We run automated warehouses and repair their machinery with our own fitters.
We need a three-axis gantry picking robot, standing on its own legs, to move goods between conveyors, stillages and machine fixtures.

1. Serve a field 2.0 m long and 2.1 m wide. Our conveyors and fixtures need the tool face anywhere from 500 to 1,300 mm above the floor.
2. Carry 20 kg including the gripper, with its centre of mass up to 200 mm off the tool axis. Travel at 1.5 m/s in plan and 0.8 m/s vertically, accelerating at 2 m/s².
3. Return to a taught point within 0.05 mm, approached from the same side.
4. Take grippers on an ISO 9409-1-100-6-M8 face, with an 8 mm air line at 0.6 MPa and a 24 V signal lead.
5. Fit within 4.8 x 4.0 m of floor and 3.4 m of height, moving parts and cables included. Weigh no more than 2,500 kg. Our slabs can be 15 mm out of level across the machine.
6. Run from 400 V three-phase with no more than 5.5 kW of motor power. The control cabinet stands apart.
7. The load must not fall if power fails. A run into the end of any axis at full speed must not damage the machine.
8. Work indoors in cardboard dust, behind our fence. Our fitters must be able to change any motor on site without taking an axis apart, and grease everything without dismantling.
9. We will take 180 a year at about €32,000 each, without cabinet and gripper. The maker is a steel fabricator with a machine shop. Its press brake folds 2 m and its longest milling bed takes 3.5 m.

**Design reasoning**

**What moves, and what it weighs**

I take strokes of 2,200 mm along the machine (X), 2,400 mm across it (Y) and 900 mm upright (Z). That exceeds the field on every axis and leaves room for grippers that grasp off-centre. My mass estimates are bridge 398 kg, carriage 101 kg, ram 48 kg, payload 20 kg and chains 6 kg. So X moves 573 kg, Y 169 kg and Z 68 kg. The worst cases are acceleration at 2 m/s², and a run into the end stops at 1.5 m/s with the drives still pushing.

**A bridge held at both ends**

A beam cantilevered from one side would leave the other side open. With 169 kg at 2.4 m, a 304.8 x 152.4 x 6.35 mm tube would sag 1,658 x 2,400³ / (3 x 210,000 x 6.95e7) = 0.52 mm. The same tube carried at both ends, 3,236 mm apart, sags 0.08 mm under the carriage. I therefore use two side beams on four columns, with a bridge between them.

The ram hangs 414 mm ahead of the cross beam's centre, so the beam must resist twist, and an open section would be poor at that. With all 169 kg taken at the ram, the closed tube twists about 0.00012 rad at mid-span. That moves the tool 0.16 mm at its lowest point. The error repeats with position, so taught points absorb it.

**Columns for an uneven slab**

Each column is a 228.6 mm square post on a hollow pyramid folded from 4.76 mm sheet. Solid or filled columns would use up the mass limit. The levelling feet stand on a 720 mm square. A worst-case X stop of 17 kN on one side beam at 1,750 mm height, shared by its two columns, pulls about 10 kN on each of two M20 anchors. Whether the slab holds that must be worked out from its thickness and concrete grade, which the buyer has yet to give. The base can drop 8 mm or rise 30 mm on its M30 spindles, which covers the slab.

**Straight rails on welded tubes**

Castings or fully machined beams would work against the price. S355 tube is sawn, welded, stress-relieved and straightened. Only the cross beam's end flanges and welded flats are then milled, and each flat has a 3 mm shoulder that aligns its rail or rack. The side beam is 3,149 mm long over its end plates, which suits the 3.5 m bed. The end carriages are screwed and dowelled from milled S235 plate, so no weld pulls the block seats. The cable trough and the cable tray are each split into two pieces, 1,640 and 1,550 mm long respectively, because of the 2 m brake.

**Driving 2.4 m at 1.5 m/s**

A ball screw of 20 mm lead would have to turn at 4,500 rpm, far above the whirling speed of a slender screw 3 m long. Linear motors reach the speed but not the price. Rack and pinion does both: module 2, 30 helical teeth, 200 mm a turn.

X needs 573 x 2 = 1,146 N, or about 1,380 N with rotors and friction. Two 1.5 kW motors on 6:1 reducers give 2 x 4.77 x 6 x 0.96 / 0.03183 = 1,726 N. One motor with a cross shaft would save a drive, but a 30 mm shaft 3.1 m long winds up 0.43 mm at the far rack under its half of the force. Each side therefore has its own motor, and the controller couples them.

Y needs 338 N, or about 470 N with rotor and friction. Its 1 kW motor and 6:1 reducer give 563 N. The overhanging carriage loads each of its four blocks with about 1.6 kN (1,658 N x 326 / 165, shared by two). An X block sees about 1.5 kN. Catalogues rate size 30 blocks at around 30 kN dynamic, so both are low.

**A ram that leaves its motor behind**

Rails and rack sit on the ram, and motor and blocks on the carriage. The motor is not lifted, and no fixed rail hangs into the field. A steel tube of 160 x 140 x 6 mm would weigh 25 kg more than an aluminium one, which is more than the payload. At 180 a year, about 256 m of section justifies an extrusion die. The 6063-T6 extrusion also brings the T-slots and end-screw bosses, and only its seats are milled.

Lifting takes 68 x (9.81 + 2) = 803 N, or about 1,000 N with rotor and friction. The 1.5 kW motor at 10:1 gives 1,319 N. The gearbox overlaps the ram in width, so it stands in front, and the pinion sits 134 mm beyond its face. Overhung, the 30 mm shaft would see about 200 MPa at peak force. A 6004 bearing behind the pinion takes most of that load. The bearing is pressed into a slide plate, and bracket and gearbox are dowelled in line with it.

The brake holds 8 x 10 / 0.03183 = 2,513 N against a weight of 667 N. For a motor change, a hand clamp rated at 1,200 N grips one of the ram's rails.

**Stopping a runaway**

Rotor inertia counts as another 64 kg on X. The energy is 0.5 x 637 x 1.5² = 717 J, and the drives add 5,179 N x 0.05 m = 259 J. Two 620 J absorbers with 50 mm stroke take the 976 J at 79% of their rating if they share it evenly. With the carriage at one end, the nearer one takes up to 563 J, or 91%. On Y, one 360 J absorber takes about 262 J. Z has polyurethane buffers.

**Cables, air and grease**

Three bought drag chains carry the lines. Twelve run through the X chain, seven through Y, and only the tool lead and air through Z and down inside the ram. Motor cables plug in. The carriage's cables come down from the portal 45 to 70 mm behind its front. With the Y absorber pushed right in, the chain arm then stops about 20 mm behind them; 30 mm further back, they would be pushed by it. The trunk cables turn into their lanes 5 mm before the trough's front edge and clear it by more than 10 mm. If they turned inside the trough, one would pass within 1 mm of the edge. The X blocks are hidden under the decks, so a manifold on each side feeds them, from lubricators on the right and from a nipple on the left. The other blocks have nipples, and notches in the stop bar admit a grease gun to the lower Z blocks. Felt pinions grease the racks, fed by lubricators on X and Y and by a nipple on Z.

**Building and repairing it**

The columns are levelled and the side beams bolted on, then rails, racks and blocks are fitted. The bridge is lowered onto its blocks on four eye bolts. The carriage back follows, then the front plate with ram and Z drive built up on the bench. Covers, chains and cables come last. Every drive sits on a slide plate that backs off 6 mm. The teeth engage 4 mm deep, so a drive comes out without touching the rack. A motor alone comes off with four screws, its hub clamp and two plugs.

**Check against the brief**

1. Field and height: met. 2,200 x 2,400 mm, tool face from 432 to 1,332 mm.
2. Payload, speed, acceleration: met on calculated force. The X and Y motors turn 2,700 rpm at full speed, Z 2,400 of 3,000. The payload's offset adds 39 N·m, or about 70 N on each Z block. The masses are still to be weighed.
3. Repeatability: to be tested. Reducer play (0.03 mm at the rack) and tooth backlash (0.06 mm) make approach from one side necessary.
4. Tool face, air and signals: met. The face has six M8 threads on a 100 mm circle, a 63 mm recess and an 8 mm pin hole; an 8 mm air tube and a 24 V lead end at the collar above it.
5. Space: met, at about 4.24 x 3.6 m and 3.07 m high. Mass: met. The main sections give about 1.9 t, and plates and fittings may bring it to 2.15 t. Slab: met, with 38 mm of adjustment.
6. Supply: met, 5.5 kW at 400 V.
7. Load held without power: met, as long as the gripper keeps its grip. Each gripper must therefore grip by spring, or lock its air in when current or pressure fails. End stops: not yet met on Z, otherwise to be tested. The Y absorber covers its energy. On X the margin is only 9% on estimated masses, so the moving parts must be weighed and the rating confirmed by its supplier; if the margin goes, larger absorbers must be fitted. The ram's guides still need a run-in with the payload at its lowest. The Z buffers are small for a driven run-in. Before release, hydraulic absorbers must replace them, sized for ram, load, rotor and the motor's peak force; they may cost some ram length.
8. Motor changes and greasing: met by layout. Dust: to be tested. The rails are bare, with block wipers everywhere but scrapers only at the front of the X carriages. If dust gets past the wipers, the other block ends need scrapers too.
9. Price: not costed. Material, labour and bought parts must be summed against the €32,000 before release. Tube weldments, racks and folded sheet serve it.

One more weak spot remains. Z has a single brake and no counterbalance, so its motor carries the weight whenever the brake is off. If the brake slips, the ram can drop on a fitter, so before release a second, spring-closed clamp that air opens must grip a ram rail and hold ram and load alone. Its room and air supply have to be worked out. Neither change is in the model yet: it still has the polyurethane Z buffers, and it lacks the second clamp.

design.py (build123d, millimetres) builds the pieces and their assembly, and ends with product, the parts list, where each made piece names the folder of its shop programs. Its other words: bodies: what moves as one, the first standing still; joins: how the copies of a body hold; joints: a tree, each at 0 in the pose drawn; stops: copies that meet at the end of a range; loops: pins that close a linkage; couples: gears, screws, belts and cables; cables: drawn only; order: each copy with the way it comes from, and how far; show: about six seconds of the product at work; stands: false if it is held, hung or bolted down; mounted: what a wall, door or bench holds; carries: the load of its use; yearly: how many are made in a year; spec: the ratings, loads, sizes and flows of such a product; drives: what moves each axis; tools: tool points with their payload; tolerances: datums, sizes and fits that matter, by piece. Part 1 of 5:

FILE: design.py
"""Three-axis gantry picking robot: four columns, two side beams (X), a bridge (Y) and a ram (Z), each axis on rack and pinion."""
import math
from contextlib import contextmanager

from build123d import *


# Stock thicknesses
PLATE = 19.05
THICK = 12.7
MEDIUM = 9.53
LIGHT = 6.35
HEAVY_SHEET = 4.76
SHEET = 3.04
THIN_SHEET = 1.9
FACED = 18  # aluminium plate, faced on both sides
EDGE_BREAK = 0.3  # on cut edges that a hand or a cable meets

# Screws: clearance hole, counterbore and its depth, coarse pitch
CLEAR = {3: 3.4, 4: 4.5, 5: 5.5, 6: 6.6, 8: 9, 10: 11, 12: 13.5, 16: 17.5}
COUNTERBORE = {5: (10, 5.5), 6: (11, 6.5), 8: (15, 8.6), 10: (18, 11.5), 12: (20, 6), 16: (26, 16.6)}
PITCH = {3: 0.5, 4: 0.7, 5: 0.8, 6: 1, 8: 1.25, 10: 1.5, 12: 1.75, 16: 2, 20: 2.5, 30: 3.5}
PIN, PIN_LENGTH = 8, 24  # dowels ISO 2338 m6 in H7 holes, half in each piece
PIN_ROOM = 2  # under a dowel in a blind hole
PIN_HOLE_DEPTH = PIN_LENGTH / 2 + PIN_ROOM
SHOULDER = 3  # height of the datum edges that rails, racks and blocks are pushed against

STROKE = {"X": (-1145, 1055), "Y": (-1200, 1200), "Z": (-835, 65)}
LIMIT_TRIP, OVERTRAVEL, END_ZONE = 2, 5, 250
X_RANGE, Y_RANGE, Z_RANGE = ((low - OVERTRAVEL, high + OVERTRAVEL) for low, high in STROKE.values())
PAYLOAD = 20

# Side beams
SPAN = 3400
BEAM = 254
BEAM_WALL = 7.94
BEAM_CORNER = 15.88
BEAM_LENGTH = 3130
BEAM_MID = 250  # the beams overhang further at the rear
BEAM_TOP = 1890
BEAM_Z = BEAM_TOP - BEAM / 2
BEAM_INNER = (SPAN - BEAM) / 2
LIFTING_HOLE, LIFTING_Y = 45, 850
CAP, CAP_SCREWS = 244, 210
END_WINDOW = 190

# Columns
COLUMN_Y = 900
HEAD_WIDTH, HEAD_LENGTH = 350, 510
SEAT_LENGTH, SEAT_Y = 200, 205
BAR, BAR_SCREW_PITCH, BAR_SCREW_Z = 38.1, 130, 26
HEAD_BOLTS = BEAM + BAR
POST, POST_WALL, POST_CORNER, POST_LENGTH = 228.6, 6.35, 12.7, 735
GUSSET_HEIGHT, GUSSET_REACH, GUSSET_WIDTH = 205, 95, 200
WAIST = 244
PYRAMID_HEIGHT = 780
PYRAMID_FOOT, PYRAMID_FOOT_CORNER = 340, 55
PYRAMID_TOP, PYRAMID_TOP_CORNER = 113, 22  # the corner facet keeps a flange's width at the top
BASE, FOOT_PITCH = 800, 720
BASE_WINDOW = 300
BASE_TOOLING, HEAD_TOOLING = 480, 160  # squares of the tooling holes, inside the pyramid and the post
FOOT_PAD, FOOT_SPINDLE, ANCHOR_TOP = 118, 145, 195
SEAT_Z = BEAM_TOP - BEAM - PLATE
HEAD_Z = SEAT_Z - LIGHT - PLATE
POST_Z = HEAD_Z - POST_LENGTH
PYRAMID_Z = POST_Z - LIGHT - PYRAMID_HEIGHT
BASE_Z = PYRAMID_Z - PLATE

# Profile rails of sizes 30 and 25, with their square blocks
RAIL = {
    30: dict(width=28, height=26, waist=20.5, pitch=80, screw=8, hole=9, head=14, sink=12, top=45, gap=6, block=60, length=97.4, steel=70, holes=40, deep=12),
    25: dict(width=23, height=22, waist=16.6, pitch=60, screw=6, hole=7, head=11, sink=9, top=40, gap=5.5, block=48, length=84, steel=58, holes=35, deep=9),
}
PAD, PAD_BAR = 12, 15.875  # welded flats as milled, and as sawn; each beam is stress-relieved and straightened first
X_RAIL_PAD, X_RACK_PAD, Y_RAIL_PAD, Y_RACK_PAD = (44.45, 36), (25.4, 18), (50.8, 39), (44.45, 18)  # width of the flat, and of its seat

# Helical racks, module 2, 24 x 24, 19 deg 31' 42"; a pinion of 30 teeth runs 200 a turn
MODULE, HELIX, PRESSURE_ANGLE = 2, 19 + 31 / 60 + 42 / 3600, 20
RACK, RACK_PITCH_LINE, RACK_HOLE_LINE, RACK_HOLE_PITCH, RACK_SINK = 24, 22, 8, 80, 7
PINION_TEETH, FELT_TEETH, PINION_WIDTH, PINION_BORE, BACKLASH = 30, 18, 20, 25, 0.06
HUB, HUB_END = 45, 34  # the hub ends so far from the middle of the teeth
TOOTH_PITCH = math.pi * MODULE / math.cos(math.radians(HELIX))
PINION_R = PINION_TEETH * TOOTH_PITCH / (2 * math.pi)
FELT_R = FELT_TEETH * TOOTH_PITCH / (2 * math.pi)
KEY_WIDTH, KEY_HEIGHT, KEY_LENGTH, KEY_SEAT, KEY_HUB = 8, 7, 40, 4, 3.3  # DIN 6885

# Servo motors (frame, body length, pilot, bolt circle, rated N m) and their reducers' ratios
MOTOR = {"X": (100, 190, 95, 115, 4.77), "Y": (110, 135, 95, 130, 3.18), "Z": (130, 228, 110, 145, 4.77)}
BRAKE = {"X": (84, 36, 8), "Y": (94, 26, 4), "Z": (104, 48, 8)}  # diameter, length and N m
ROTOR, AIR_GAP = {"X": 58, "Y": 64, "Z": 53}, 0.7
RATIO = {"X": 6, "Y": 6, "Z": 10}
EFFICIENCY = {"X": 0.96, "Y": 0.94, "Z": 0.88}
MOTOR_FLANGE, MOTOR_CAP, MOTOR_SHAFT, MOTOR_SHAFT_LENGTH, MOTOR_SOCKET = 12, 38, 19, 40, 20
INPUT_BORE_DEPTH = MOTOR_SHAFT_LENGTH + 2  # bore and keyway of a reducer's hub run on past the shaft, so that the motor seats on its flange
REDUCER_FLANGE, REDUCER_BOLTS, REDUCER_PILOT, REDUCER_BODY = 130, 110, 80, 96
X_REDUCER_LENGTH, Y_NECK, Z_NECK, INPUT_AXIS = 123, 306, 148, 60
SLIDE_WIDTH, SLIDE_SCREWS, SLIDE_TRAVEL = 190, (160, 70), 6  # mesh adjusting plate
PINION_PASSAGE = 84
JACK_BLOCK, JACK_SCREWS, JACK_GAP, JACK_SCREW = (50, 15.875, THICK), 34, 8, 30

# X axis
X_RAIL, X_RAIL_LENGTH = BEAM_INNER + 45, 3040
X_RAIL_PAD_LENGTH = 2990  # only the blocks' end caps run past it, when the shock absorbers are pushed right in
X_RACK_BACK, X_RACK_LENGTH = BEAM_TOP - 18, 2880
X_PINION = (530, X_RACK_BACK - RACK_PITCH_LINE - PINION_R)  # behind the cross beam
X_FELT = (72, X_RACK_BACK - RACK_PITCH_LINE - FELT_R)
X_MESH = BEAM_INNER - PAD - RACK / 2
# Hydraulic shock absorbers: two long ones stop the loaded bridge from full speed while its drives still push, and a short one the carriage
ABSORBERS = {"X": (50, 108, 620), "Y": (25, 83, 360)}  # stroke, body length and rated J
ABSORBER, ABSORBER_PITCH, ABSORBER_NOSE, ABSORBER_BUTTON = 33, 1.5, 7, (25, 11)
ABSORBER_REACH = {axis: ABSORBER_NOSE + stroke + ABSORBER_BUTTON[1] for axis, (stroke, _, _) in ABSORBERS.items()}
X_STOP, X_STOP_FACE, X_STOP_SCREWS, X_STOP_Z = (100, 228.6, 44.45), 1460, (50, 110, 180), BEAM_Z - 13
STRIKER, STRIKER_SCREWS = (170, 31.75, 44.45), (90, 122, 154)  # the screws are counted from the end that strikes
STRIKER_ENDS = {end: BEAM_MID + end * (X_STOP_FACE - ABSORBER_REACH["X"]) - X_RANGE[end > 0] for end in (-1, 1)}
RAIL_STOP, RAIL_STOP_SCREWS, RAIL_STOP_Y = (76, 38.1, 25.4), 40, 1548
RAIL_STOP_FOOT, RAIL_STOP_LIP = 8, (-25, -15)  # the foot's thickness, and the lip's two faces from the screws

# Cross beam and end carriages
CROSS_HEIGHT, CROSS_DEPTH, CROSS_WALL, CROSS_CORNER, CROSS_LENGTH = 304.8, 152.4, 6.35, 12.7, 2976
CROSS_FRONT, CROSS_Z = 250, 1785
CROSS_Y, CROSS_REAR, CROSS_TOP = CROSS_FRONT + CROSS_DEPTH / 2, CROSS_FRONT + CROSS_DEPTH, CROSS_Z + CROSS_HEIGHT / 2
Y_RAILS, Y_RAIL_LENGTH, Y_RACK_BACK = (1675, 1840), 2950, 1900
Y_MESH = CROSS_FRONT - PAD - RACK / 2
FLANGE_BOLTS = [(y, z) for y in (-45, 45) for z in (-95, 0, 95)]
FLANGE_DOWELS, DOWEL = [(0, -48), (0, 48)], 10
FLANGE = 17  # faced after welding
CHEEK_LAND = (190, 635, 1)  # from, to and depth of the milled face that takes the beam's flange and the X drive
CHEEK_SEAT = CROSS_LENGTH / 2 + FLANGE
CHEEK_INNER = CHEEK_SEAT - CHEEK_LAND[2]
CHEEK_OUTER, CHEEK_MID = CHEEK_INNER + PLATE, CHEEK_INNER + 10
CHEEK_SCREWS, CHEEK_PINS, TOOLING_HOLE = range(-35, 626, 60), (-5, 595), (652, 1820)
DECK_Z = BEAM_TOP + PAD + RAIL[30]["top"] - SHOULDER
DECK_TOP, CHEEK_TOP = DECK_Z + PLATE, DECK_Z + SHOULDER
DECK_OUTER, DECK_FRONT, DECK_REAR, DECK_MID_Z = 1680, -68, 670, DECK_Z + 11
LANE_PLAY, LIFTING_THREADS = 3, [(1555, 190), (1555, 550)]  # the lifting threads take M12 eye bolts
X_BLOCKS = (-10, 100, 490, 600)
SKIRT_Z, SKIRT_REAR, SKIRT_SCREWS = BEAM_TOP + 17, 600, (60, 280, 500)
NOSE_SCREWS = [(CHEEK_MID, DECK_MID_Z), (CHEEK_MID, SKIRT_Z + 14), (DECK_OUTER - 12, DECK_MID_Z)]
SCRAPER, SCRAPER_SCREWS, SCRAPER_SCREW_Z = (64, 50), 49, 31
DISC, DISC_THICK, DISC_SPIGOT, DISC_SCREWS = 125, 8, 48, 100
MANIFOLD, MANIFOLD_SCREWS, MANIFOLD_AT = (90, 40, 14), [(-2, -4), (18, -4)], {-1: (-1551, -45), 1: (1593, -45)}
MANIFOLD_PORTS, MANIFOLD_WINDOW = [(x, y) for y in (8, 0, -8) for x in (-17, -25)], (-21, 20, 30)  # underneath
MANIFOLD_INLETS = {-1: 1, 1: 2}
FELT_CUP_AT, REAR_CUP_AT, SIDE_CUP_AT = (1535, 50), (1662, 545), (-25, BEAM_TOP + 41)

# Carriage; heights are counted from the Z pinion's axis
CARRIAGE_Z = 1860
CARRIAGE_PLATE = FACED
CARRIAGE_WIDTH, CARRIAGE_LOW, CARRIAGE_HIGH, CARRIAGE_DEPTH = 526, -255, 210, 129
TONGUE_WIDTH, TONGUE_LOW = 286, -395
BACK_REAR = CROSS_FRONT - PAD - RAIL[30]["top"] + SHOULDER
BACK_FRONT = BACK_REAR - CARRIAGE_PLATE
FRONT_REAR = BACK_FRONT - CARRIAGE_DEPTH
FRONT = FRONT_REAR - CARRIAGE_PLATE
CARRIAGE_TOP = CARRIAGE_Z + CARRIAGE_HIGH
WALL_X, WALL_SCREWS, WALL_PINS = (CARRIAGE_WIDTH - PLATE) / 2, (-235, -125, 125, 190), (-185, 157)
WALL_WINDOW, WALL_WINDOWS = 70, [(-220, -80), (-50, 165)]  # a key reaches the blocks' and the Y drive's screws through them
Y_BLOCKS = (-150, 150)
Y_PINION = (-145, Y_RACK_BACK + RACK_PITCH_LINE + PINION_R - CARRIAGE_Z)
Y_FELT = (-20, Y_RACK_BACK + RACK_PITCH_LINE + FELT_R - CARRIAGE_Z)
Y_BUFFER_FACE, Y_BUFFER_Z = CROSS_LENGTH / 2 - Y_RANGE[1] - ABSORBER_REACH["Y"], sum(Y_RAILS) / 2 - CARRIAGE_Z
BUFFER_BLOCK, BUFFER_BLOCK_SCREWS = (100, 76.2, 44.45), [(x, z) for x in (-15, -50, -85) for z in (-27, 27)]
ROOF_LEFT, ROOF_SCREWS, ARM_SCREWS = -45, (-25, 95, 220), (-240, -205, -82)
CHAIN_ARM = THICK
COVER, COVER_SCREWS, COVERS_AT = (125, 66), (80, 48), [(198, 165), (198, -212)]
SMALL_COVER, SMALL_COVER_SCREWS, SMALL_COVERS_AT = (44, 70), 54, [(-222, 163), (-222, -212)]
WEDGE_AT, WEDGE_SCREWS = (149, -122), [(13, 90), (13, 12), (86, 12)]

# Ram
RAM_X = 20
RAM_WIDTH, RAM_DEPTH, RAM_LENGTH, RAM_CORNER = 160, 140, 1420, 10
RAM_WALL, RAM_BACK = 6, 12
RAM_SLOT_X, RAM_SLOT_Y = 42, -27
RAM_BOLTS = [(x, y) for x in (-67, 67) for y in (-57, 5)]
Z_RAILS, Z_RAIL_LENGTH, Z_BLOCKS = (-40, 40), 1380, (-255, 20)  # behind the ram
Z_RACK_LENGTH, Z_RACK_MID = 1200, 790  # in a rebate of the ram
Z_SEAT, Z_SEAT_PINS, Z_CLAMP = 9, (-290, 50), (RAM_X + Z_RAILS[0], -180)
CLAMP_LENGTH, CLAMP_SCREWS = 30, 20
RAM_REAR = FRONT - Z_SEAT - RAIL[25]["top"]
RAM_Y = RAM_REAR - RAM_DEPTH / 2
Z_RACK_BACK = RAM_X - RAM_WIDTH / 2 + RACK
Z_PINION_X = Z_RACK_BACK - RACK_PITCH_LINE - PINION_R
Z_FELT = (Z_RACK_BACK - RACK_PITCH_LINE - FELT_R, -148)
Z_MESH = RAM_REAR - RACK / 2
BRACKET_LENGTH, BRACKET_HEIGHT, BRACKET_ARM, BRACKET_WEB, BRACKET_LEFT, BRACKET_RIGHT = 177, 194, 20, 14, -164, 26
BRACKET_SCREWS, BRACKET_PINS = [(x, z) for x in (-115, 5) for z in (-87, 87)], [(-55, -87), (-55, 87)]
BRACKET_SLOT = 10  # length of the 8 H7 slot that takes up the scatter in the distance of the bought reducer's dowels
Z_SLIDE, Z_SLIDE_SCREWS = (-142, 28, -125, 125), [(x, z) for x in (-115, 5) for z in (-112, 112)]  # about the pinion's axis
Z_SLIDE_FRONT = FRONT - FACED
GEARBOX_LEFT, GEARBOX_RIGHT, GEARBOX_HEIGHT, GEARBOX_DEPTH, WORM_OFFSET, GEARBOX_BORE = -130, 92, 202, 120, 52, 30
GEARBOX_REAR = Z_SLIDE_FRONT - BRACKET_LENGTH
RED_COVER, RED_COVER_THICK, RED_COVER_BORE, RED_COVER_SCREWS = 162, 15, 60, 136
Z_BEARING, BEARING_SEAT, BEARING_SHOULDER = (20, 42, 12), 41.98, 36  # 6004, pressed into a 42 N7 seat
SHAFT_BAR, SHAFT_PLAY, SHAFT_THREADS, JOURNAL = 34.925, 0.02, (18, 26), 20.01  # the journal is 20 k6
SHAFT_KEYS = [(PINION_BORE / 2, 12.5), (GEARBOX_BORE / 2, 190)]  # radius and place
SHAFT_JOURNAL, SHAFT_COLLAR = Z_MESH - Z_SLIDE_FRONT, Z_MESH - GEARBOX_REAR
SHAFT_REAR, SHAFT_FRONT = SHAFT_JOURNAL - Z_BEARING[2] + 0.5, SHAFT_COLLAR + GEARBOX_DEPTH - 0.5
SLEEVE, SLEEVE_LENGTH = 30, -SHAFT_JOURNAL - PINION_WIDTH / 2
BUFFER, SMALL_BUFFER = (30, 30, 8), (20, 15, 6)  # polyurethane, for the slower Z axis: diameter, height and stud
EAR, EAR_AT = (36, 68), (-RAM_WIDTH / 2 - 18, -20)  # the cap's ear carries the buffer that lands on the drive bracket
RAM_CAP_TOP = CARRIAGE_Z + BRACKET_HEIGHT / 2 + BUFFER[1] - Z_RANGE[0] + THICK
RAM_Z = RAM_CAP_TOP - THICK - RAM_LENGTH
STOP_BAR, STOP_BAR_SCREWS = (262, 50.8, 25.4), (-105, -2, 34, 105)
GUN_WAY = (22, 18)  # width and depth of the notches through which a grease gun reaches the lower Z blocks
STOP_BAR_AT = (4, RAM_Z + Z_RANGE[1] + SMALL_BUFFER[1] + STOP_BAR[1] / 2 - CARRIAGE_Z)
COLLAR, COLLAR_HEIGHT, COLLAR_SINK = 230, 46, 16
SPIGOT, SPIGOT_PLAY, SPIGOT_LENGTH, COLLAR_BORE, COLLAR_FLOOR = 112, 0.1, 35, 80, 10
PORT_ANGLE, PORT_FLAT, PORT_THREAD = 55, COLLAR / 2 - 1.5, 16  # the tool's socket and air fitting stand on the collar's rim, each side of its rear
CLOCK_PIN, CLOCK_PIN_OUT = (0, 68), 8  # lets the flange go on one way only
KEY_BLOCK, KEY_BLOCK_SCREWS = (76, PLATE, 25.4), 50
TOOL, TOOL_HEIGHT, TOOL_WAIST, TOOL_CONE, TOOL_FACE, TOOL_BORE = 160, 94, 152, 50, 136, 56
TOOL_SCREWS, TOOL_SCREW_Z = 10, 20
TOOL_CIRCLE, TOOL_RECESS, TOOL_RECESS_DEPTH, TOOL_DOWEL = 100, 63, 6, 8  # ISO 9409-1-100-6-M8
TOOL_Z = RAM_Z - COLLAR_HEIGHT - TOOL_HEIGHT

# Drag chains: pitch, height, width, angle between links in the bend, links with a hinge, of which lie straight before the bend
CHAIN = {"X": (85, 50, 140, 45, 19, 8.5), "Y": (85, 50, 140, 30, 28, 9), "Z": (60, 36, 110, 30, 14, 1)}
CHAIN_PLAY = {"X": 10, "Y": 10, "Z": 0.5}
CHAIN_CAMBER = {"X": (6, 9, 9), "Y": (6, 9, 9), "Z": ()}
X_CHAIN_LYING = 22  # links that never leave the trough
CHAIN_END_SCREWS, CHAIN_FOOT, CHAIN_CLAMP = (50, 35), 3.5, (34, 10)
CHAIN_FLANGE, CHAIN_FLANGE_SCREWS, CHAIN_WINDOW = 28, (38, 10), (24, 50)
TRAY_WIDTH = 150
TROUGH_X, TROUGH_HEIGHT, TROUGH_LENGTH, TROUGH_FRONT = -1675, 75, 1640, -1230
TROUGH_Z = DECK_TOP + 2 * HEAVY_SHEET  # high enough for the end carriage to pass under it
TROUGH_BRACKETS, TRAY_SCREWS = 540, (-25, 25)
TROUGH_FOOT, TROUGH_FOOT_SCREWS = -118, 34
X_CHAIN_START, X_CHAIN_PIN_Z = -1115, 2225
HOOD_FRONT, HOOD_LENGTH, HOOD_INNER, HOOD_OUTER, HOOD_TOP = 90, 740, -1560, -1758, 2060
HOOD_SCREWS = [(-1537, y) for y in (130, 370, 610)]
PORTAL_Y, PORTAL_X, PORTAL_WIDTH, PORTAL_REAR = 410, -1642, 165, 825
PORTAL_SCREWS = [(PORTAL_X + x, PORTAL_Y + 36) for x in (-60, 60)]
PORTAL_LEG, PORTAL_LEG_AT = 25.4, (-1580, 812)  # it stands behind the chain arm's way
TRAY_Y, TRAY_Z, TRAY_HEIGHT, TRAY_LENGTH, TRAY_STANDS = 715, 1976, 44, 1550, 390
TRAY_ARMS = [side * TRAY_LENGTH / 2 + end * TRAY_STANDS for side in (-1, 1) for end in (-1, 1)]
TRAY_ARM_WIDTH, TRAY_ARM_SCREWS = 92, [(x, z) for x in (-28, 28) for z in (-65, -105)]
Y_CHAIN_START = 130
Z_CHAIN_AT, Z_CHAIN_TURN = (5, 0), 45
CHAIN_POST, POST_BORE, CHAIN_POST_X, CHAIN_POST_LOW = 19.05, 19.5, 145, -170
POST_CLAMP, POST_CLAMP_SCREWS, POST_CLAMPS = (66, 38.1, 38.1), 44, (-149, 90)
POST_HEAD = (-92, CHAIN["Z"][1] / 2 + 1, -58, 58)  # along the Z chain's arch and across it, about the fixed end
BACKING, BACKING_SCREWS = (380, 30), 60  # height and flanges of the channel behind the Z chain's standing run
GUARD_X, GUARD_START, GUARD_SCREWS, GUARD_LIFT = 115, -15, (13, 47), 160
CARRIAGE_CUP_AT = (-262, 520)

# Switches, junction boxes and cable ways
SWITCH_REACH, SWITCH_TAIL, SWITCH_PITCH, SWITCH_GAP, SWITCH_ARM, SWITCH_SCREWS = 30, 6, 25, 2, 110, [(-12, -30), (12, -30)]
SWITCH_STAND = HEAVY_SHEET + SWITCH_GAP + SWITCH_REACH  # from the face that carries the flags to the switches' nuts
FLAG_WIDTH, FLAG_END, FLAG_SCREWS = 20, 60, (20 - END_ZONE, 20)
X_SWITCH, X_SWITCH_SCREWS = (-1697, DECK_REAR + 28), (-1668, -1648)
Y_SWITCH = (100, CROSS_TOP + SWITCH_STAND - CARRIAGE_Z)
Z_SWITCH = (RAM_X + RAM_WIDTH / 2 + SWITCH_STAND, Z_BLOCKS[0])
Y_FLAG_Y, Z_FLAG_Y = BACK_REAR + SWITCH_ARM, FRONT - Z_SEAT - SWITCH_ARM
DECK_CLIPS, BEAM_CLIPS = [(x, DECK_MID_Z) for x in (-1580, -1535)], [(x, 1680) for x in (-1400, -1020)]
BOX, BOX_WALL, BOX_BOSS, BOX_SCREWS, LID_SCREWS = (130, 100, 30), 4, 5, 108, (118, 88)
BOARD, BOARD_SCREWS, BOARD_THICK, BOARD_BOSS = (92, 62), (82, 52), 1.6, 7
SWITCH_TERMINALS, TRUNK_TERMINALS = 14, -10  # the two rows on the board
ENTRY, ENTRY_HOLES, ENTRY_SQUEEZE = (84, 14), 8, 2
BRIDGE_BOX_AT, CARRIAGE_BOX_AT = (-900, 1790), (195, 95)
GROMMET, GROMMET_BORE = 50, 42
BEAM_GROMMETS, CROSS_GROMMETS = [(-1722, -1280), (-1781, -1280)], [(-1080, 1730), (1080, 1730)]  # the beam's lie outside the end carriage's way
POWER_SOCKETS = [(x, 55) for x in (-66, -22, 22, 66)]
SIGNAL_SOCKETS = [(x, 0) for x in (-66, -22, 22, 66)] + [(-66, -55), (-22, -55)]
AIR_PORT, EARTH_STUD = (22, -55), (66, -55)
BEAM_EARTH_Y, BRIDGE_EARTH, CARRIAGE_EARTH_X = 1450, (-CHEEK_MID, 535), -52.5
G_QUARTER = (13.16, 1.337)  # G1/4

# Diameters of cables and tubes, and their order across each chain
POWER, ENCODER, SIGNAL, AIR, TOOL_LEAD, EARTH, LEAD, GREASE = 10, 7, 8, 8, 6, 4, 4, 4
TO_CARRIAGE, TO_BRIDGE = [POWER, ENCODER, POWER, ENCODER, SIGNAL, AIR], [POWER, ENCODER, POWER, ENCODER, SIGNAL]
CHAIN_CABLES = {"X": TO_CARRIAGE + TO_BRIDGE + [EARTH], "Y": TO_CARRIAGE + [EARTH], "Z": [TOOL_LEAD, AIR]}
CABLE_GAP = {"X": 2, "Y": 6, "Z": 22}
GREASE_WAY = (-20, 170)

# Rubber-lined P-clips for the X switches' leads
P_CLIP_D = 9  # diameter of the cable, pipe or hose that it holds
P_CLIP_W = 12  # width of the steel band
P_CLIP_T = 0.8  # thickness of the band
P_CLIP_LINER = 1.5  # thickness of the rubber under the band
P_CLIP_BEND = 1.5  # inner radius of the upper leg's bend
P_CLIP_HOLE = 5.3  # screw hole
P_CLIP_HX = 13.0  # from the bundle's axis to the screw
P_CLIP_END = 19.0  # from the bundle's axis to the legs' end
P_CLIP_RUN = 5.03  # straight rubber on the lower leg
P_CLIP_ARC = 283  # how far the rubber goes round the loop
P_CLIP_WIDE = 14.4  # width over the rubber

X, Y, Z = Vector(1, 0, 0), Vector(0, 1, 0), Vector(0, 0, 1)
UP = (Align.CENTER, Align.CENTER, Align.MIN)
DOWN = (Align.CENTER, Align.CENTER, Align.MAX)
CUT = Mode.SUBTRACT


# Patterns and features

def row(length, pitch):
    """Hole places along a rail or rack, evenly about its middle."""
    count = int((length - 18) // pitch) + 1
    return [(k - (count - 1) / 2) * pitch for k in range(count)]


def grid(across, along, at=(0, 0)):
    return [(at[0] + u * across / 2, at[1] + v * along / 2) for u in (-1, 1) for v in (-1, 1)]


def pair(across, at=(0, 0)):
    return [(at[0] - across / 2, at[1]), (at[0] + across / 2, at[1])]


def ring(diameter, count, start=0):
    turns = [math.radians(start + k * 360 / count) for k in range(count)]
    return [(diameter / 2 * math.cos(a), diameter / 2 * math.sin(a)) for a in turns]


def on(z, points):
    return [Vector(u, v, z) for u, v in points]


def stand(at, out, along=None):
    """The place of a piece whose z points along out, and whose x along along."""
    return Plane(origin=at, z_dir=out, x_dir=along).location


def holes(points, out, diameter, depth):
    with Locations(*[stand(p, out) for p in points]):
        Cylinder(diameter / 2, depth, align=DOWN, mode=CUT)


def tapped(points, out, m, depth):
    """Blind threads, drilled three pitches deeper."""
    holes(points, out, m, depth)
    holes(points, out, round(m - PITCH[m] + 0.001, 1), depth + 3 * PITCH[m])


def pinned(points, out, depth=PIN_LENGTH / 2):
    """Blind holes for dowels that go in so deep."""
    holes(points, out, PIN, depth + PIN_ROOM)


def counterbored(points, out, m, depth, sink=None):
    holes(points, out, CLEAR[m], depth)
    holes(points, out, COUNTERBORE[m][0], sink or COUNTERBORE[m][1])


def countersunk(points, out, m, depth):
    """For ISO 10642 heads."""
    holes(points, out, CLEAR[m], depth)
    with Locations(*[stand(p, out) for p in points]):
        Cone(m / 2, 1.12 * m, 0.62 * m, align=DOWN, mode=CUT)


def outline(*corners):
    """A sketch through the corners, anticlockwise; a third number rounds that corner."""
    with BuildSketch() as sketch:
        Polygon(*[c[:2] for c in corners], align=None)
        for u, v, *radius in corners:
            if radius:
                fillet(sketch.vertices().sort_by_distance((u, v, 0))[0], radius[0])
    return sketch.sketch


def rounded(u0, u1, v0, v1, radius):
    return outline((u0, v0, radius), (u1, v0, radius), (u1, v1, radius), (u0, v1, radius))


def bent(points, thickness, radius):
    """The section of a folded sheet that lies to the left of the line through the points."""
    line = [Vector(p) for p in points]
    ways = [(b - a).normalized() for a, b in zip(line, line[1:])]
    lefts = [Z.cross(way) for way in ways]
    near, far = [(line[0].X, line[0].Y)], [tuple(line[0] + lefts[0] * thickness)[:2]]
    for p, a, b in zip(line[1:], lefts, lefts[1:]):
        q, turns_left = p + (a + b) * (thickness / (1 + a.dot(b))), a.cross(b).Z > 0
        near.append((p.X, p.Y, radius + thickness * turns_left))
        far.append((q.X, q.Y, radius + thickness * (not turns_left)))
    return outline(*near, (line[-1].X, line[-1].Y), tuple(line[-1] + lefts[-1] * thickness)[:2], *far[::-1])


def turned(*profile):
    """Revolves a profile of (radius, z) about z."""
    revolve(Plane.XZ * outline(*profile), Axis.Z)


def brushed(sheet, thickness, size):
    """Breaks the cut edges on both sides of a large blank, which is brushed while it is flat; the corners across its thickness stay."""
    normals = {}
    for face in sheet.faces():
        for edge in face.edges():
            normals.setdefault(edge, []).append(face.normal_at(edge @ 0.5))
    square = [edge for edge, sides in normals.items() if sides[0].dot(sides[-1]) < 0.5]
    if size:
        chamfer([edge for edge in square if edge.geom_type != GeomType.LINE or abs(edge.length - thickness) > 0.01], size)


def tube_section(width, height, wall, corner):
    with BuildSketch() as section:
        RectangleRounded(width, height, corner)
        RectangleRounded(width - 2 * wall, height - 2 * wall, corner - wall, mode=CUT)
    return section.sketch


def rebate(u0, u1, v0, v1, z):
    """A step as deep as the datum shoulder, from z upward."""
    with Locations((u0, v0, z)):
        Box(u1 - u0, v1 - v0, SHOULDER, align=Align.MIN, mode=CUT)


def flag_places(axis, switch, way, out):
    """An axis's two flags begin where its limit switches trip, and each points along the way to its own end."""
    return [stand(Vector(switch) + way * (reach + end * LIMIT_TRIP), out, way * end) for end, reach in zip((-1, 1), STROKE[axis])]


FLAGS = {
    "X": flag_places("X", (*X_SWITCH, BEAM_TOP), Y, Z),
    "Y": flag_places("Y", (Y_SWITCH[0], Y_FLAG_Y, CROSS_TOP), X, Z),
    "Z": flag_places("Z", (RAM_X + RAM_WIDTH / 2, Z_FLAG_Y, CARRIAGE_Z + Z_SWITCH[1]), -Z, X),
}


def flag_holes(axis, origin):
    return [(flag * Pos(x, 0, 0)).position - origin for flag in FLAGS[axis] for x in FLAG_SCREWS]


def block_screws(size, places):
    return [p for at in places for p in grid(RAIL[size]["holes"], RAIL[size]["holes"], at)]


# The lie of the drag chains, each in its own plane: u along the run before the bend, from the fixed side on X and Y and from the ram on Z, v across the loop

def chain_pins(axis, turns):
    """(u, v, heading) of each link's rear pin, and of the last pin."""
    pitch, u, v, heading, pins = CHAIN[axis][0], 0, 0, 0, []
    for turn in turns:
        heading += turn
        pins.append((u, v, heading))
        u, v = u + pitch * math.cos(math.radians(heading)), v + pitch * math.sin(math.radians(heading))
    return pins + [(u, v, 180)]


def chain_turns(axis, straight):
    """The angle at each hinge while so many links lie straight before the bend."""
    _, _, _, most, count, _ = CHAIN[axis]

    def folded(total):
        turns, step = [0] * int(straight), most * (1 - straight % 1)
        while len(turns) < count - len(CHAIN_CAMBER[axis]):
            turns.append(min(step, total - sum(turns)))
            step = most
        return turns + list(CHAIN_CAMBER[axis])

    low, high = 150, 210
    while high - low > 1e-9:
        total = (low + high) / 2
        low, high = (total, high) if chain_pins(axis, folded(total))[-1][1] > CHAIN_RISE[axis] else (low, total)
    return folded(low)


X_CHAIN_Z, Y_CHAIN_Z = TROUGH_Z + THIN_SHEET + CHAIN["X"][1] / 2, TRAY_Z + THIN_SHEET + CHAIN["Y"][1] / 2
CHAIN_RISE = {
    "X": X_CHAIN_PIN_Z - X_CHAIN_Z,
    "Y": CARRIAGE_TOP + CHAIN_ARM + CHAIN["Y"][1] / 2 - Y_CHAIN_Z,
    "Z": math.ceil(CHAIN["Z"][0] / math.sin(math.radians(CHAIN["Z"][3] / 2))),
}
Z_CHAIN_WAY = X.rotate(Axis.Z, Z_CHAIN_TURN)
CHAIN_FRAME = {
    "X": stand((TROUGH_X, X_CHAIN_START + X_CHAIN_LYING * CHAIN["X"][0], X_CHAIN_Z), Z, Y),
    "Y": stand((Y_CHAIN_START, TRAY_Y, Y_CHAIN_Z), Z, X),
    "Z": stand((RAM_X + Z_CHAIN_AT[0], RAM_Y + Z_CHAIN_AT[1], RAM_CAP_TOP + CHAIN_FLANGE), Z_CHAIN_WAY, Z),
}
CHAIN_TURNS = {axis: chain_turns(axis, CHAIN[axis][5]) for axis in CHAIN}
CHAIN_PLACES = {axis: [CHAIN_FRAME[axis] * Pos(u, 0, v) * Rot(0, -a, 0) for u, v, a in chain_pins(axis, CHAIN_TURNS[axis])] for axis in CHAIN}
X_PIN, Y_PIN, Z_PIN = (CHAIN_PLACES[axis][-1].position for axis in "XYZ")
POST_HEAD_Z = Z_PIN.Z - CHAIN_FLANGE - THICK
CHAIN_POST_Y, CHAIN_POST_LENGTH = FRONT - POST_CLAMP[2] / 2, POST_HEAD_Z - CARRIAGE_Z - CHAIN_POST_LOW


def lanes(axis):
    """The middle of each cable across a chain."""
    diameters, gap = CHAIN_CABLES[axis], CABLE_GAP[axis]
    edge = -(sum(diameters) + gap * (len(diameters) - 1)) / 2
    return [edge + sum(diameters[:k]) + k * gap + d / 2 for k, d in enumerate(diameters)]


def flange_screws(at):
    """The screws of a Z chain end that stands at this place."""
    across, along = CHAIN_FLANGE_SCREWS
    return [tuple(Vector(at) + Vector(p).rotate(Axis.Z, Z_CHAIN_TURN))[:2] for p in ((along, across), (-along, -across))]


# Columns

def make_base_plate():
    with BuildPart() as plate:
        with BuildSketch():
            RectangleRounded(BASE, BASE, 25)
            RectangleRounded(BASE_WINDOW, BASE_WINDOW, 25, mode=CUT)
        extrude(amount=PLATE)
        holes(on(PLATE, grid(FOOT_PITCH, FOOT_PITCH)), Z, 33, PLATE)
        holes(on(PLATE, grid(BASE_TOOLING, BASE_TOOLING)), Z, CLEAR[6], PLATE)
    return plate.part


def make_column_rib():
    with BuildPart() as rib:  # carries the waist plate while the sides are welded on
        extrude(outline((170, 0), (PYRAMID_FOOT - 12, 0), (PYRAMID_TOP - 12, PYRAMID_HEIGHT), (45, PYRAMID_HEIGHT)), amount=HEAVY_SHEET)
    return rib.part


PYRAMID_LEAN = math.atan2(PYRAMID_FOOT - PYRAMID_TOP, PYRAMID_HEIGHT)
PYRAMID_RISE = PYRAMID_HEIGHT - HEAVY_SHEET * math.sin(PYRAMID_LEAN)  # the square-cut top edge leans against the waist plate
PYRAMID_FACE = Plane(origin=(0, -PYRAMID_FOOT, 0), x_dir=X, z_dir=(0, -PYRAMID_RISE, PYRAMID_FOOT - PYRAMID_TOP))


def make_pyramid_side():
    """One face of the pyramid, with the corner facet folded on its right edge; the inside lies on z = 0."""
    low, high, radius = PYRAMID_FOOT - PYRAMID_FOOT_CORNER, PYRAMID_TOP - PYRAMID_TOP_CORNER, 5.5
    corners = [(-low, -PYRAMID_FOOT, 0), (low, -PYRAMID_FOOT, 0), (high, -PYRAMID_TOP, PYRAMID_RISE), (-high, -PYRAMID_TOP, PYRAMID_RISE),
               (PYRAMID_FOOT, -low, 0), (PYRAMID_TOP, -high, PYRAMID_RISE)]
    left_low, fold_low, fold_high, left_high, tip_low, tip_high = (PYRAMID_FACE.to_local_coords(Vector(c)) for c in corners)
    line = (fold_high - fold_low).normalized()
    across, facet = line.cross(Z), (tip_low - fold_low).cross(line).normalized()
    angle = facet.get_angle(Z)
    setback = radius * math.tan(math.radians(angle / 2))
    start, top = (p - across * setback + line * (setback * across.Y / line.Y) for p in (fold_low, fold_high))
    end, tip_high = top - line * 2.5, tip_high + (tip_low - tip_high).normalized()  # the fold stops short of the waist plate
    hinge = Axis(start - Z * radius, line)
    with BuildPart() as side:
        extrude(Face(Wire.make_polygon([left_low, start, top, left_high])), amount=HEAVY_SHEET, dir=Z)
        revolve(Face(Wire.make_polygon([start, end, end + Z * HEAVY_SHEET, start + Z * HEAVY_SHEET])), hinge, angle)
        root = [hinge.position + (p - hinge.position).rotate(Axis((0, 0, 0), line), angle) for p in (start, end)]
        extrude(Face(Wire.make_polygon([root[0], tip_low, tip_high, root[1]])), amount=HEAVY_SHEET, dir=facet)
    return side.part


def make_waist_plate():
    with BuildPart() as plate:
        with BuildSketch():
            RectangleRounded(WAIST, WAIST, 20)
            Circle(30, mode=CUT)  # vent
        extrude(amount=LIGHT)
    return plate.part


def make_post():
    with BuildPart() as post:
        extrude(tube_section(POST, POST, POST_WALL, POST_CORNER), amount=POST_LENGTH)
    return post.part


def make_gusset_cheek():
    with BuildPart() as cheek:
        extrude(outline((0, 0), (0, -GUSSET_HEIGHT), (GUSSET_REACH, 0)), amount=LIGHT)
    return cheek.part


def make_gusset_face():
    with BuildPart() as face:
        Box(GUSSET_WIDTH, math.hypot(GUSSET_HEIGHT, GUSSET_REACH), LIGHT, align=UP)
    return face.part


def column_head(thickness, edge=0):
    with BuildPart() as plate:
        with BuildSketch():
            RectangleRounded(HEAD_WIDTH, HEAD_LENGTH, 12)
        extrude(amount=thickness)
        brushed(plate, thickness, edge)
        holes(on(thickness, grid(HEAD_BOLTS, 2 * SEAT_Y)), Z, 20, thickness)
    return plate.part


def make_top_plate():
    with BuildPart() as plate:
        add(column_head(PLATE))
        holes(on(PLATE, grid(HEAD_TOOLING, HEAD_TOOLING)), Z, CLEAR[6], PLATE)
    return plate.part


def make_shim_plate(edge=EDGE_BREAK):
    return column_head(LIGHT, edge)


# Side beams

def make_seat_plate(edge=EDGE_BREAK):
    with BuildPart() as plate:
        with BuildSketch():
            RectangleRounded(HEAD_WIDTH, SEAT_LENGTH, 8)
        extrude(amount=PLATE)
        brushed(plate, PLATE, edge)
        holes(on(PLATE, pair(HEAD_BOLTS)), Z, 20, PLATE)
    return plate.part


SEATS = [column + seat - BEAM_MID for column in (-COLUMN_Y, COLUMN_Y) for seat in (-SEAT_Y, SEAT_Y)]
TROUGHS = [TROUGH_FRONT + TROUGH_LENGTH * k for k in (0.5, 1.5)]
TROUGH_STANDS = [mid + end * TROUGH_BRACKETS for mid in TROUGHS for end in (-1, 1)]


def side_beam(side):
    """The tube on the left (-1) or right (1), about its centre."""
    half, inward, mid = BEAM / 2, X * -side, Vector(side * SPAN / 2, BEAM_MID, BEAM_Z)
    rail_x = side * X_RAIL - mid.X
    with BuildPart() as beam:
        extrude(Plane.XZ * tube_section(BEAM, BEAM, BEAM_WALL, BEAM_CORNER), amount=BEAM_LENGTH / 2, both=True)
        holes([(rail_x, y, half) for y in row(X_RAIL_LENGTH, RAIL[30]["pitch"])], Z, 8, BEAM_WALL)
        holes([(rail_x + x, end * RAIL_STOP_Y, half) for x, _ in pair(RAIL_STOP_SCREWS) for end in (-1, 1)], Z, 8, BEAM_WALL)
        holes([(-side * half, y, X_RACK_BACK - RACK_HOLE_LINE - BEAM_Z) for y in row(X_RACK_LENGTH, RACK_HOLE_PITCH)], inward, 6, BEAM_WALL)
        holes([(-side * half, end * (X_STOP_FACE + X_STOP[0] / 2) + y, X_STOP_Z + z - BEAM_Z) for y, z in X_STOP_HOLES for end in (-1, 1)], inward, 8, BEAM_WALL)
        for wall in (-1, 1):
            holes([(wall * half, y - BEAM_MID, 0) for y in (-LIFTING_Y, LIFTING_Y)], X * wall, LIFTING_HOLE, BEAM_WALL)
            holes([(wall * half, seat + y, BAR_SCREW_Z - half) for seat in SEATS for y, _ in pair(BAR_SCREW_PITCH)], X * wall, 8, BEAM_WALL)
        holes([(0, BEAM_EARTH_Y, -half)], -Z, 8, BEAM_WALL)  # earth screw
        if side < 0:  # the left beam carries the trough, the X flags and the cables from the connector panel
            holes([p - mid for p in on(BEAM_TOP, [(TROUGH_X + TROUGH_FOOT, y + v) for y in TROUGH_STANDS for v, _ in pair(TROUGH_FOOT_SCREWS)])], Z, 8, BEAM_WALL)
            holes(flag_holes("X", mid), Z, 4, BEAM_WALL)
            holes([p - mid for p in on(BEAM_TOP, BEAM_GROMMETS)], Z, GROMMET, BEAM_WALL)
    return beam.part


def make_left_beam():
    return side_beam(-1)


def make_right_beam():
    return side_beam(1)


def make_beam_end_plate():
    with BuildPart() as plate:
        with BuildSketch():
            RectangleRounded(BEAM, BEAM, BEAM_CORNER)
            RectangleRounded(END_WINDOW, END_WINDOW, 25, mode=CUT)
        extrude(amount=MEDIUM)
        holes(on(MEDIUM, grid(CAP_SCREWS, CAP_SCREWS)), Z, 5, MEDIUM)
    return plate.part


def pad(length, width, seat, pitch, m, line):
    """A flat under a rail or rack, milled and tapped after welding. Its datum shoulder faces -y on y = 0, and the threads lie so far from it."""
    with BuildPart() as flat:
        with Locations((0, -seat, 0)):
            Box(length, width, PAD + SHOULDER, align=(Align.CENTER, Align.MIN, Align.MIN))
        rebate(-length / 2, length / 2, -seat, 0, PAD)
        holes([(x, -line, PAD) for x in row(length, pitch)], Z, m, PAD)
    return flat.part


def make_x_rail_pad():
    return pad(X_RAIL_PAD_LENGTH, *X_RAIL_PAD, RAIL[30]["pitch"], 8, RAIL[30]["width"] / 2)


def make_x_rack_pad():
    return pad(X_RACK_LENGTH, *X_RACK_PAD, RACK_HOLE_PITCH, 6, RACK_HOLE_LINE)


def make_clamp_bar():
    """Its back (+y) lies against the beam."""
    with BuildPart() as bar:
        Box(SEAT_LENGTH, BAR, BAR, align=UP)
        counterbored([(0, 0, BAR)], Z, 16, BAR)
        counterbored([(x, -BAR / 2, BAR_SCREW_Z) for x, _ in pair(BAR_SCREW_PITCH)], -Y, 8, BAR)
    return bar.part


def make_end_cap():
    with BuildPart() as cap:
        with BuildSketch():
            RectangleRounded(CAP, CAP, 16)
        extrude(amount=HEAVY_SHEET)
        countersunk(on(HEAVY_SHEET, grid(CAP_SCREWS, CAP_SCREWS)), Z, 5, HEAVY_SHEET)
    return cap.part


def make_connector_panel():
    with BuildPart() as panel:  # closes the rear of the left beam
        add(make_end_cap())
        holes(on(HEAVY_SHEET, POWER_SOCKETS), Z, 20, HEAVY_SHEET)
        holes(on(HEAVY_SHEET, SIGNAL_SOCKETS), Z, 16, HEAVY_SHEET)
        holes(on(HEAVY_SHEET, [AIR_PORT]), Z, G_QUARTER[0], HEAVY_SHEET)
        holes(on(HEAVY_SHEET, [EARTH_STUD]), Z, CLEAR[6], HEAVY_SHEET)
    return panel.part


X_STOP_HOLES = [p for across in X_STOP_SCREWS[1:] for p in grid(X_STOP_SCREWS[0], across)]


def make_x_stop():
    """The shock absorber stands in its +x edge."""
    length, height, thickness = X_STOP
    with BuildPart() as stop:
        Box(length, height, thickness, align=UP)
        counterbored(on(thickness, X_STOP_HOLES), Z, 8, thickness)
        holes([(length / 2, 0, thickness / 2)], X, ABSORBER, length)
    return stop.part


def make_rail_stop():
    """Its lip keeps the blocks from running off the rail; at the beam's front end, the rail scraper passes over its foot."""
    (width, depth, height), (front, lip) = RAIL_STOP, RAIL_STOP_LIP
    with BuildPart() as stop:
        section = outline((front, 0), (front + depth, 0), (front + depth, RAIL_STOP_FOOT), (lip, RAIL_STOP_FOOT), (lip, height), (front, height))
        extrude(Plane.YZ * section, amount=width / 2, both=True)
        holes(on(RAIL_STOP_FOOT, pair(RAIL_STOP_SCREWS)), Z, CLEAR[8], RAIL_STOP_FOOT)
    return stop.part


def make_switch_flag(edge=EDGE_BREAK):
    """The strip covers the middle switch all through the end zone, and the tab a limit switch from x = 0 on."""
    half = FLAG_WIDTH / 2
    with BuildPart() as flag:
        extrude(outline((-END_ZONE, -half, 3), (FLAG_END, -half, 3), (FLAG_END, SWITCH_PITCH + half, 3), (0, SWITCH_PITCH + half, 3), (0, half, 3), (-END_ZONE, half, 3)), amount=HEAVY_SHEET)
        brushed(flag, HEAVY_SHEET, edge)
        countersunk([(x, 0, HEAVY_SHEET) for x in FLAG_SCREWS], Z, 4, HEAVY_SHEET)
    return flag.part


def channel(length, height, stands, chain_end):
    """A folded chain tray along x, with holes for its two supports and for the chain's fixed end."""
    half = TRAY_WIDTH / 2
    with BuildPart() as tray:
        extrude(Plane.YZ * bent([(-half, height), (-half, 0), (half, 0), (half, height)], THIN_SHEET, 2), amount=length / 2, both=True)
        holes(on(THIN_SHEET, [(x, y) for x in (-stands, stands) for y in TRAY_SCREWS]), Z, CLEAR[5], THIN_SHEET)
        holes(on(THIN_SHEET, [(chain_end - CHAIN_END_SCREWS[0], y * CHAIN_END_SCREWS[1]) for y in (-1, 1)]), Z, CLEAR[5], THIN_SHEET)
    return tray.part

def make_trough(edge=EDGE_BREAK):
    with BuildPart() as trough:
        add(channel(TROUGH_LENGTH, TROUGH_HEIGHT, TROUGH_BRACKETS, X_CHAIN_START - TROUGHS[0]))
        holes([(x, TRAY_WIDTH / 2, 50) for x in row(TROUGH_LENGTH, CHAIN["X"][0])], Y, 9, TRAY_WIDTH)
        brushed(trough, THIN_SHEET, edge)
    return trough.part


def make_trough_bracket():
    """Stands on the beam outside the end carriage and reaches in over it; x is across the trough, from its middle."""
    rise, riser = TROUGH_Z - BEAM_TOP - HEAVY_SHEET, -TRAY_WIDTH / 2
    with BuildPart() as bracket:
        section = bent([(TROUGH_FOOT - 16, 0), (riser, 0), (riser, rise), (40, rise)], HEAVY_SHEET, 5.5)
        extrude(Plane.XZ * section, amount=30, both=True)
        holes([(TROUGH_FOOT, y, HEAVY_SHEET) for y, _ in pair(TROUGH_FOOT_SCREWS)], Z, CLEAR[8], HEAVY_SHEET)
        holes([(x, 0, rise + HEAVY_SHEET) for x in TRAY_SCREWS], Z, 5, HEAVY_SHEET)
    return bracket.part


# Bridge

def make_cross_beam():
    front, rear, mid = -CROSS_DEPTH / 2, CROSS_DEPTH / 2, Vector(0, CROSS_Y, CROSS_Z)
    with BuildPart() as beam:
        extrude(Plane.YZ * tube_section(CROSS_DEPTH, CROSS_HEIGHT, CROSS_WALL, CROSS_CORNER), amount=CROSS_LENGTH / 2, both=True)
        holes([(x, front, z - CROSS_Z) for z in Y_RAILS for x in row(Y_RAIL_LENGTH, RAIL[30]["pitch"])], -Y, 8, CROSS_WALL)
        holes([(x, front, Y_RACK_BACK + RACK_HOLE_LINE - CROSS_Z) for x in row(Y_RAIL_LENGTH, RACK_HOLE_PITCH)], -Y, 6, CROSS_WALL)
        holes([(arm + x, rear, TRAY_Z + z - CROSS_Z) for arm in TRAY_ARMS for x, z in TRAY_ARM_SCREWS], Y, 6, CROSS_WALL)
        holes([(x, rear, z - CROSS_Z) for x, z in pair(BOX_SCREWS, BRIDGE_BOX_AT) + BEAM_CLIPS], Y, 5, CROSS_WALL)
        holes([(x, rear, z - CROSS_Z) for x, z in CROSS_GROMMETS], Y, GROMMET, CROSS_WALL)
        holes(flag_holes("Y", mid), Z, 4, CROSS_WALL)
    return beam.part


def make_beam_flange():
    """Closes the cross beam, and is faced square to its pads after welding; the tab between the rails meets the carriage's shock absorber."""
    u, v, tab, mid = CROSS_DEPTH / 2 + 9, CROSS_HEIGHT / 2 + 8, BACK_REAR + 4 - CROSS_Y, Y_BUFFER_Z + CARRIAGE_Z - CROSS_Z
    with BuildPart() as flange:
        extrude(outline((-u, -v, 8), (u, -v, 8), (u, v, 8), (-u, v, 8), (-u, mid + 40, 8), (tab, mid + 40, 8), (tab, mid - 40, 8), (-u, mid - 40, 8)), amount=FLANGE)
        holes(on(FLANGE, FLANGE_BOLTS), Z, 12, FLANGE)
        holes(on(FLANGE, FLANGE_DOWELS), Z, DOWEL, FLANGE)
    return flange.part


def make_y_rail_pad():
    return pad(Y_RAIL_LENGTH, *Y_RAIL_PAD, RAIL[30]["pitch"], 8, RAIL[30]["width"] / 2)


def make_y_rack_pad():
    return pad(Y_RAIL_LENGTH, *Y_RACK_PAD, RACK_HOLE_PITCH, 6, RACK_HOLE_LINE)


def deck_screws(side):
    return block_screws(30, [(side * X_RAIL, y) for y in X_BLOCKS])


def deck_seats(side):
    """The two milled strips under a deck, across it from the rail's middle: for the cheek, and for the blocks. The left blocks bear on a shoulder; the right ones float until they are screwed tight."""
    half = RAIL[30]["block"] / 2
    strips = [(CHEEK_INNER - X_RAIL, CHEEK_OUTER + LANE_PLAY - X_RAIL), (-half - LANE_PLAY, half + LANE_PLAY * (side > 0))]
    return [sorted(side * x for x in strip) for strip in strips]


def deck(side):
    """The end carriage's top; x = 0 lies over the rail."""
    def top(points):
        return on(PLATE, [(x - side * X_RAIL, y) for x, y in points])

    def edge(y, points):
        return [(x - side * X_RAIL, y, z - DECK_Z) for x, z in points]

    (inner, outer), (manifold_x, manifold_y) = (side * (x - X_RAIL) for x in (CHEEK_INNER, DECK_OUTER)), MANIFOLD_AT[side]
    with BuildPart() as plate:
        extrude(rounded(*sorted((inner, outer)), DECK_FRONT, DECK_REAR, 2), amount=PLATE)
        for strip in deck_seats(side):
            rebate(*strip, DECK_FRONT, DECK_REAR, 0)
        counterbored(top(deck_screws(side) + [(side * CHEEK_MID, y) for y in CHEEK_SCREWS]), Z, 8, PLATE)
        holes(top([(side * CHEEK_MID, y) for y in CHEEK_PINS]), Z, PIN, PLATE)
        holes(top([(side * x, y) for x, y in LIFTING_THREADS]), Z, 12, PLATE)
        holes(top([(manifold_x + x, manifold_y + y) for x, y in MANIFOLD_SCREWS]), Z, 5, PLATE)
        with BuildSketch():  # way for the grease tubes
            with Locations((manifold_x + MANIFOLD_WINDOW[0] - side * X_RAIL, manifold_y)):
                RectangleRounded(*MANIFOLD_WINDOW[1:], 5)
        extrude(amount=PLATE, mode=CUT)
        holes(top([(side * FELT_CUP_AT[0], FELT_CUP_AT[1])] + [REAR_CUP_AT] * (side > 0)), Z, 10, PLATE)
        tapped(edge(DECK_FRONT, [(side * x, z) for x, z in NOSE_SCREWS if z > CHEEK_TOP]), -Y, 6, 15)
        tapped([(outer, y, DECK_MID_Z - DECK_Z) for y in SKIRT_SCREWS], X * side, 6, 14)
        if side < 0:
            holes(top(HOOD_SCREWS + [BRIDGE_EARTH]), Z, 6, PLATE)
            tapped(edge(DECK_REAR, DECK_CLIPS + [(x, DECK_MID_Z) for x in X_SWITCH_SCREWS]), Y, 5, 10)
    return plate.part


def make_left_deck():
    return deck(-1)


def make_right_deck():
    return deck(1)


X_JACK_Z = X_PINION[1] - REDUCER_FLANGE / 2 - JACK_GAP - JACK_BLOCK[1] / 2


def striker_screws(end):
    return [(STRIKER_ENDS[end] - end * y, X_STOP_Z) for y in STRIKER_SCREWS]


def cheek_outline(top):
    """x runs along the side beam, y up from its top."""
    nose, lobe, low, tail = SKIRT_Z - BEAM_TOP, -160, -245, -185
    return outline((DECK_FRONT, top), (DECK_FRONT, nose), (0, nose, 10), (0, lobe, 50), (225, lobe, 15), (225, low, 12),
                   (425, low, 12), (425, tail, 15), (DECK_REAR, tail, 25), (DECK_REAR, top))


def make_right_cheek():
    """Hangs from the deck inside the side beam, with its inner face on z = 0; the land and the top edge are milled square to each other."""
    def face(z, points):
        return on(z, [(u, v - BEAM_TOP) for u, v in points])

    top, mid, (start, end, land) = CHEEK_TOP - BEAM_TOP, CHEEK_MID - CHEEK_INNER, CHEEK_LAND
    with BuildPart() as cheek:
        extrude(cheek_outline(top), amount=PLATE)
        with Locations((start, 0, 0)):
            Box(end - start, 2 * CROSS_HEIGHT, land, align=(Align.MIN, Align.CENTER, Align.MIN), mode=CUT)
        counterbored(face(PLATE, [(CROSS_Y + y, CROSS_Z + z) for y, z in FLANGE_BOLTS]), Z, 12, PLATE)
        counterbored(face(0, striker_screws(-1) + striker_screws(1)), -Z, 10, PLATE)
        holes(face(PLATE, [(CROSS_Y + y, CROSS_Z + z) for y, z in FLANGE_DOWELS]), Z, DOWEL, PLATE)
        holes(face(PLATE, [X_PINION]), Z, PINION_PASSAGE, PLATE)
        holes(face(PLATE, grid(*SLIDE_SCREWS, X_PINION)), Z, 8, PLATE)
        holes(face(PLATE, pair(JACK_SCREWS, (X_PINION[0], X_JACK_Z))), Z, 5, PLATE)
        holes(face(PLATE, [X_FELT]), Z, DISC_SPIGOT + 1, PLATE)
        holes(face(PLATE, [(X_FELT[0] + y, X_FELT[1] + z) for y, z in ring(DISC_SCREWS, 4, 45)] + [TOOLING_HOLE]), Z, 6, PLATE)
        tapped([(y, top, mid) for y in CHEEK_SCREWS], Y, 8, 20)
        pinned([(y, top, mid) for y in CHEEK_PINS], Y)
        tapped([(DECK_FRONT, z - BEAM_TOP, mid) for _, z in NOSE_SCREWS if z < CHEEK_TOP], -X, 6, 15)
    return cheek.part


def make_left_cheek():
    with BuildPart() as cheek:
        add(make_right_cheek())
        mirror(about=Plane.XY, mode=Mode.REPLACE)
    return cheek.part


def make_nose_plate():
    """Covers the front of deck, cheek and skirt; x = 0 lies over the rail, +x is outward."""
    inner, outer, height, notch = CHEEK_INNER - X_RAIL, DECK_OUTER + MEDIUM - X_RAIL, DECK_TOP - SKIRT_Z, 24
    with BuildPart() as nose:
        extrude(outline((inner, 0, 3), (-17, 0), (-17, notch, 3), (17, notch, 3), (17, 0), (outer, 0, 3), (outer, height, 3), (inner, height, 3)), amount=THICK)
        holes(on(THICK, pair(SCRAPER_SCREWS, (0, SCRAPER_SCREW_Z))), Z, 5, THICK)
        holes(on(THICK, [(x - X_RAIL, z - SKIRT_Z) for x, z in NOSE_SCREWS]), Z, CLEAR[6], THICK)
    return nose.part


def make_skirt(edge=EDGE_BREAK):
    height = DECK_TOP - SKIRT_Z
    with BuildPart() as skirt:
        extrude(outline((DECK_FRONT, 0), (SKIRT_REAR, 0, 20), (SKIRT_REAR, height), (DECK_FRONT, height)), amount=MEDIUM)
        brushed(skirt, MEDIUM, edge)
        holes([(SIDE_CUP_AT[0], SIDE_CUP_AT[1] - SKIRT_Z, MEDIUM)], Z, 10, MEDIUM)
        holes([(y, DECK_MID_Z - SKIRT_Z, MEDIUM) for y in SKIRT_SCREWS], Z, CLEAR[6], MEDIUM)
    return skirt.part


def make_striker():
    """Its end at x = 0 meets an X shock absorber. It reaches under the rack, and is screwed on once the bridge stands on its blocks."""
    with BuildPart() as striker:
        Box(*STRIKER, align=(Align.MIN, Align.CENTER, Align.MIN))
        tapped([(x, 0, 0) for x in STRIKER_SCREWS], -Z, 10, 20)
    return striker.part


def make_rail_scraper():
    half, height = SCRAPER[0] / 2, SCRAPER[1]
    slot, depth = RAIL[30]["width"] / 2 + 0.4, BEAM_TOP + PAD + RAIL[30]["height"] + 0.4 - SKIRT_Z
    with BuildPart() as scraper:
        extrude(outline((-half, 0, 3), (-slot, 0), (-slot, depth), (slot, depth), (slot, 0), (half, 0, 3), (half, height, 8), (-half, height, 8)), amount=THICK)
        holes(on(THICK, pair(SCRAPER_SCREWS, (0, SCRAPER_SCREW_Z))), Z, CLEAR[5], THICK)
    return scraper.part


FELT_REACH = {"X": 14, "Y": Y_MESH - PINION_WIDTH / 2 - BACK_REAR, "Z": FRONT - Z_MESH - PINION_WIDTH / 2}
DISC_REACH = X_MESH - PINION_WIDTH / 2 - FELT_REACH["X"] - CHEEK_INNER

DISC_PROFILE = [(DISC_SPIGOT / 2 - 1, -DISC_REACH), (DISC_SPIGOT / 2, 1 - DISC_REACH), (DISC_SPIGOT / 2, 0), (DISC / 2, 0)]


def make_felt_carrier():
    """The black disc on the cheek; its spigot holds the felt pinion under the rack, and a set screw shuts its thread."""
    with BuildPart() as disc:
        turned((0, -DISC_REACH), *DISC_PROFILE, (DISC / 2, DISC_THICK - 2), (DISC / 2 - 2, DISC_THICK), (0, DISC_THICK))
        holes([(0, 0, DISC_THICK)], Z, 10, DISC_THICK + DISC_REACH)
        countersunk(on(DISC_THICK, ring(DISC_SCREWS, 4, 45)), Z, 6, DISC_THICK)
    return disc.part


def make_slide_plate():
    """Carries a reducer, and slides toward the rack to set the mesh."""
    with BuildPart() as plate:
        with BuildSketch():
            RectangleRounded(SLIDE_WIDTH, REDUCER_FLANGE, 6)
            with Locations(*grid(*SLIDE_SCREWS)):
                SlotCenterToCenter(SLIDE_TRAVEL * 2, CLEAR[8], rotation=90, mode=CUT)
        extrude(amount=THICK)
        holes([(0, 0, THICK)], Z, REDUCER_PILOT, THICK)
        holes(on(THICK, grid(REDUCER_BOLTS, REDUCER_BOLTS)), Z, 8, THICK)
    return plate.part


def make_jack_block():
    with BuildPart() as block:
        Box(*JACK_BLOCK, align=UP)
        holes(on(THICK, pair(JACK_SCREWS)), Z, CLEAR[5], THICK)
        holes([(0, JACK_BLOCK[1] / 2, THICK / 2)], Y, 6, JACK_BLOCK[1])
    return block.part


SWITCHES = (-SWITCH_PITCH, 0, SWITCH_PITCH)
X_SWITCH_Z = BEAM_TOP + SWITCH_STAND
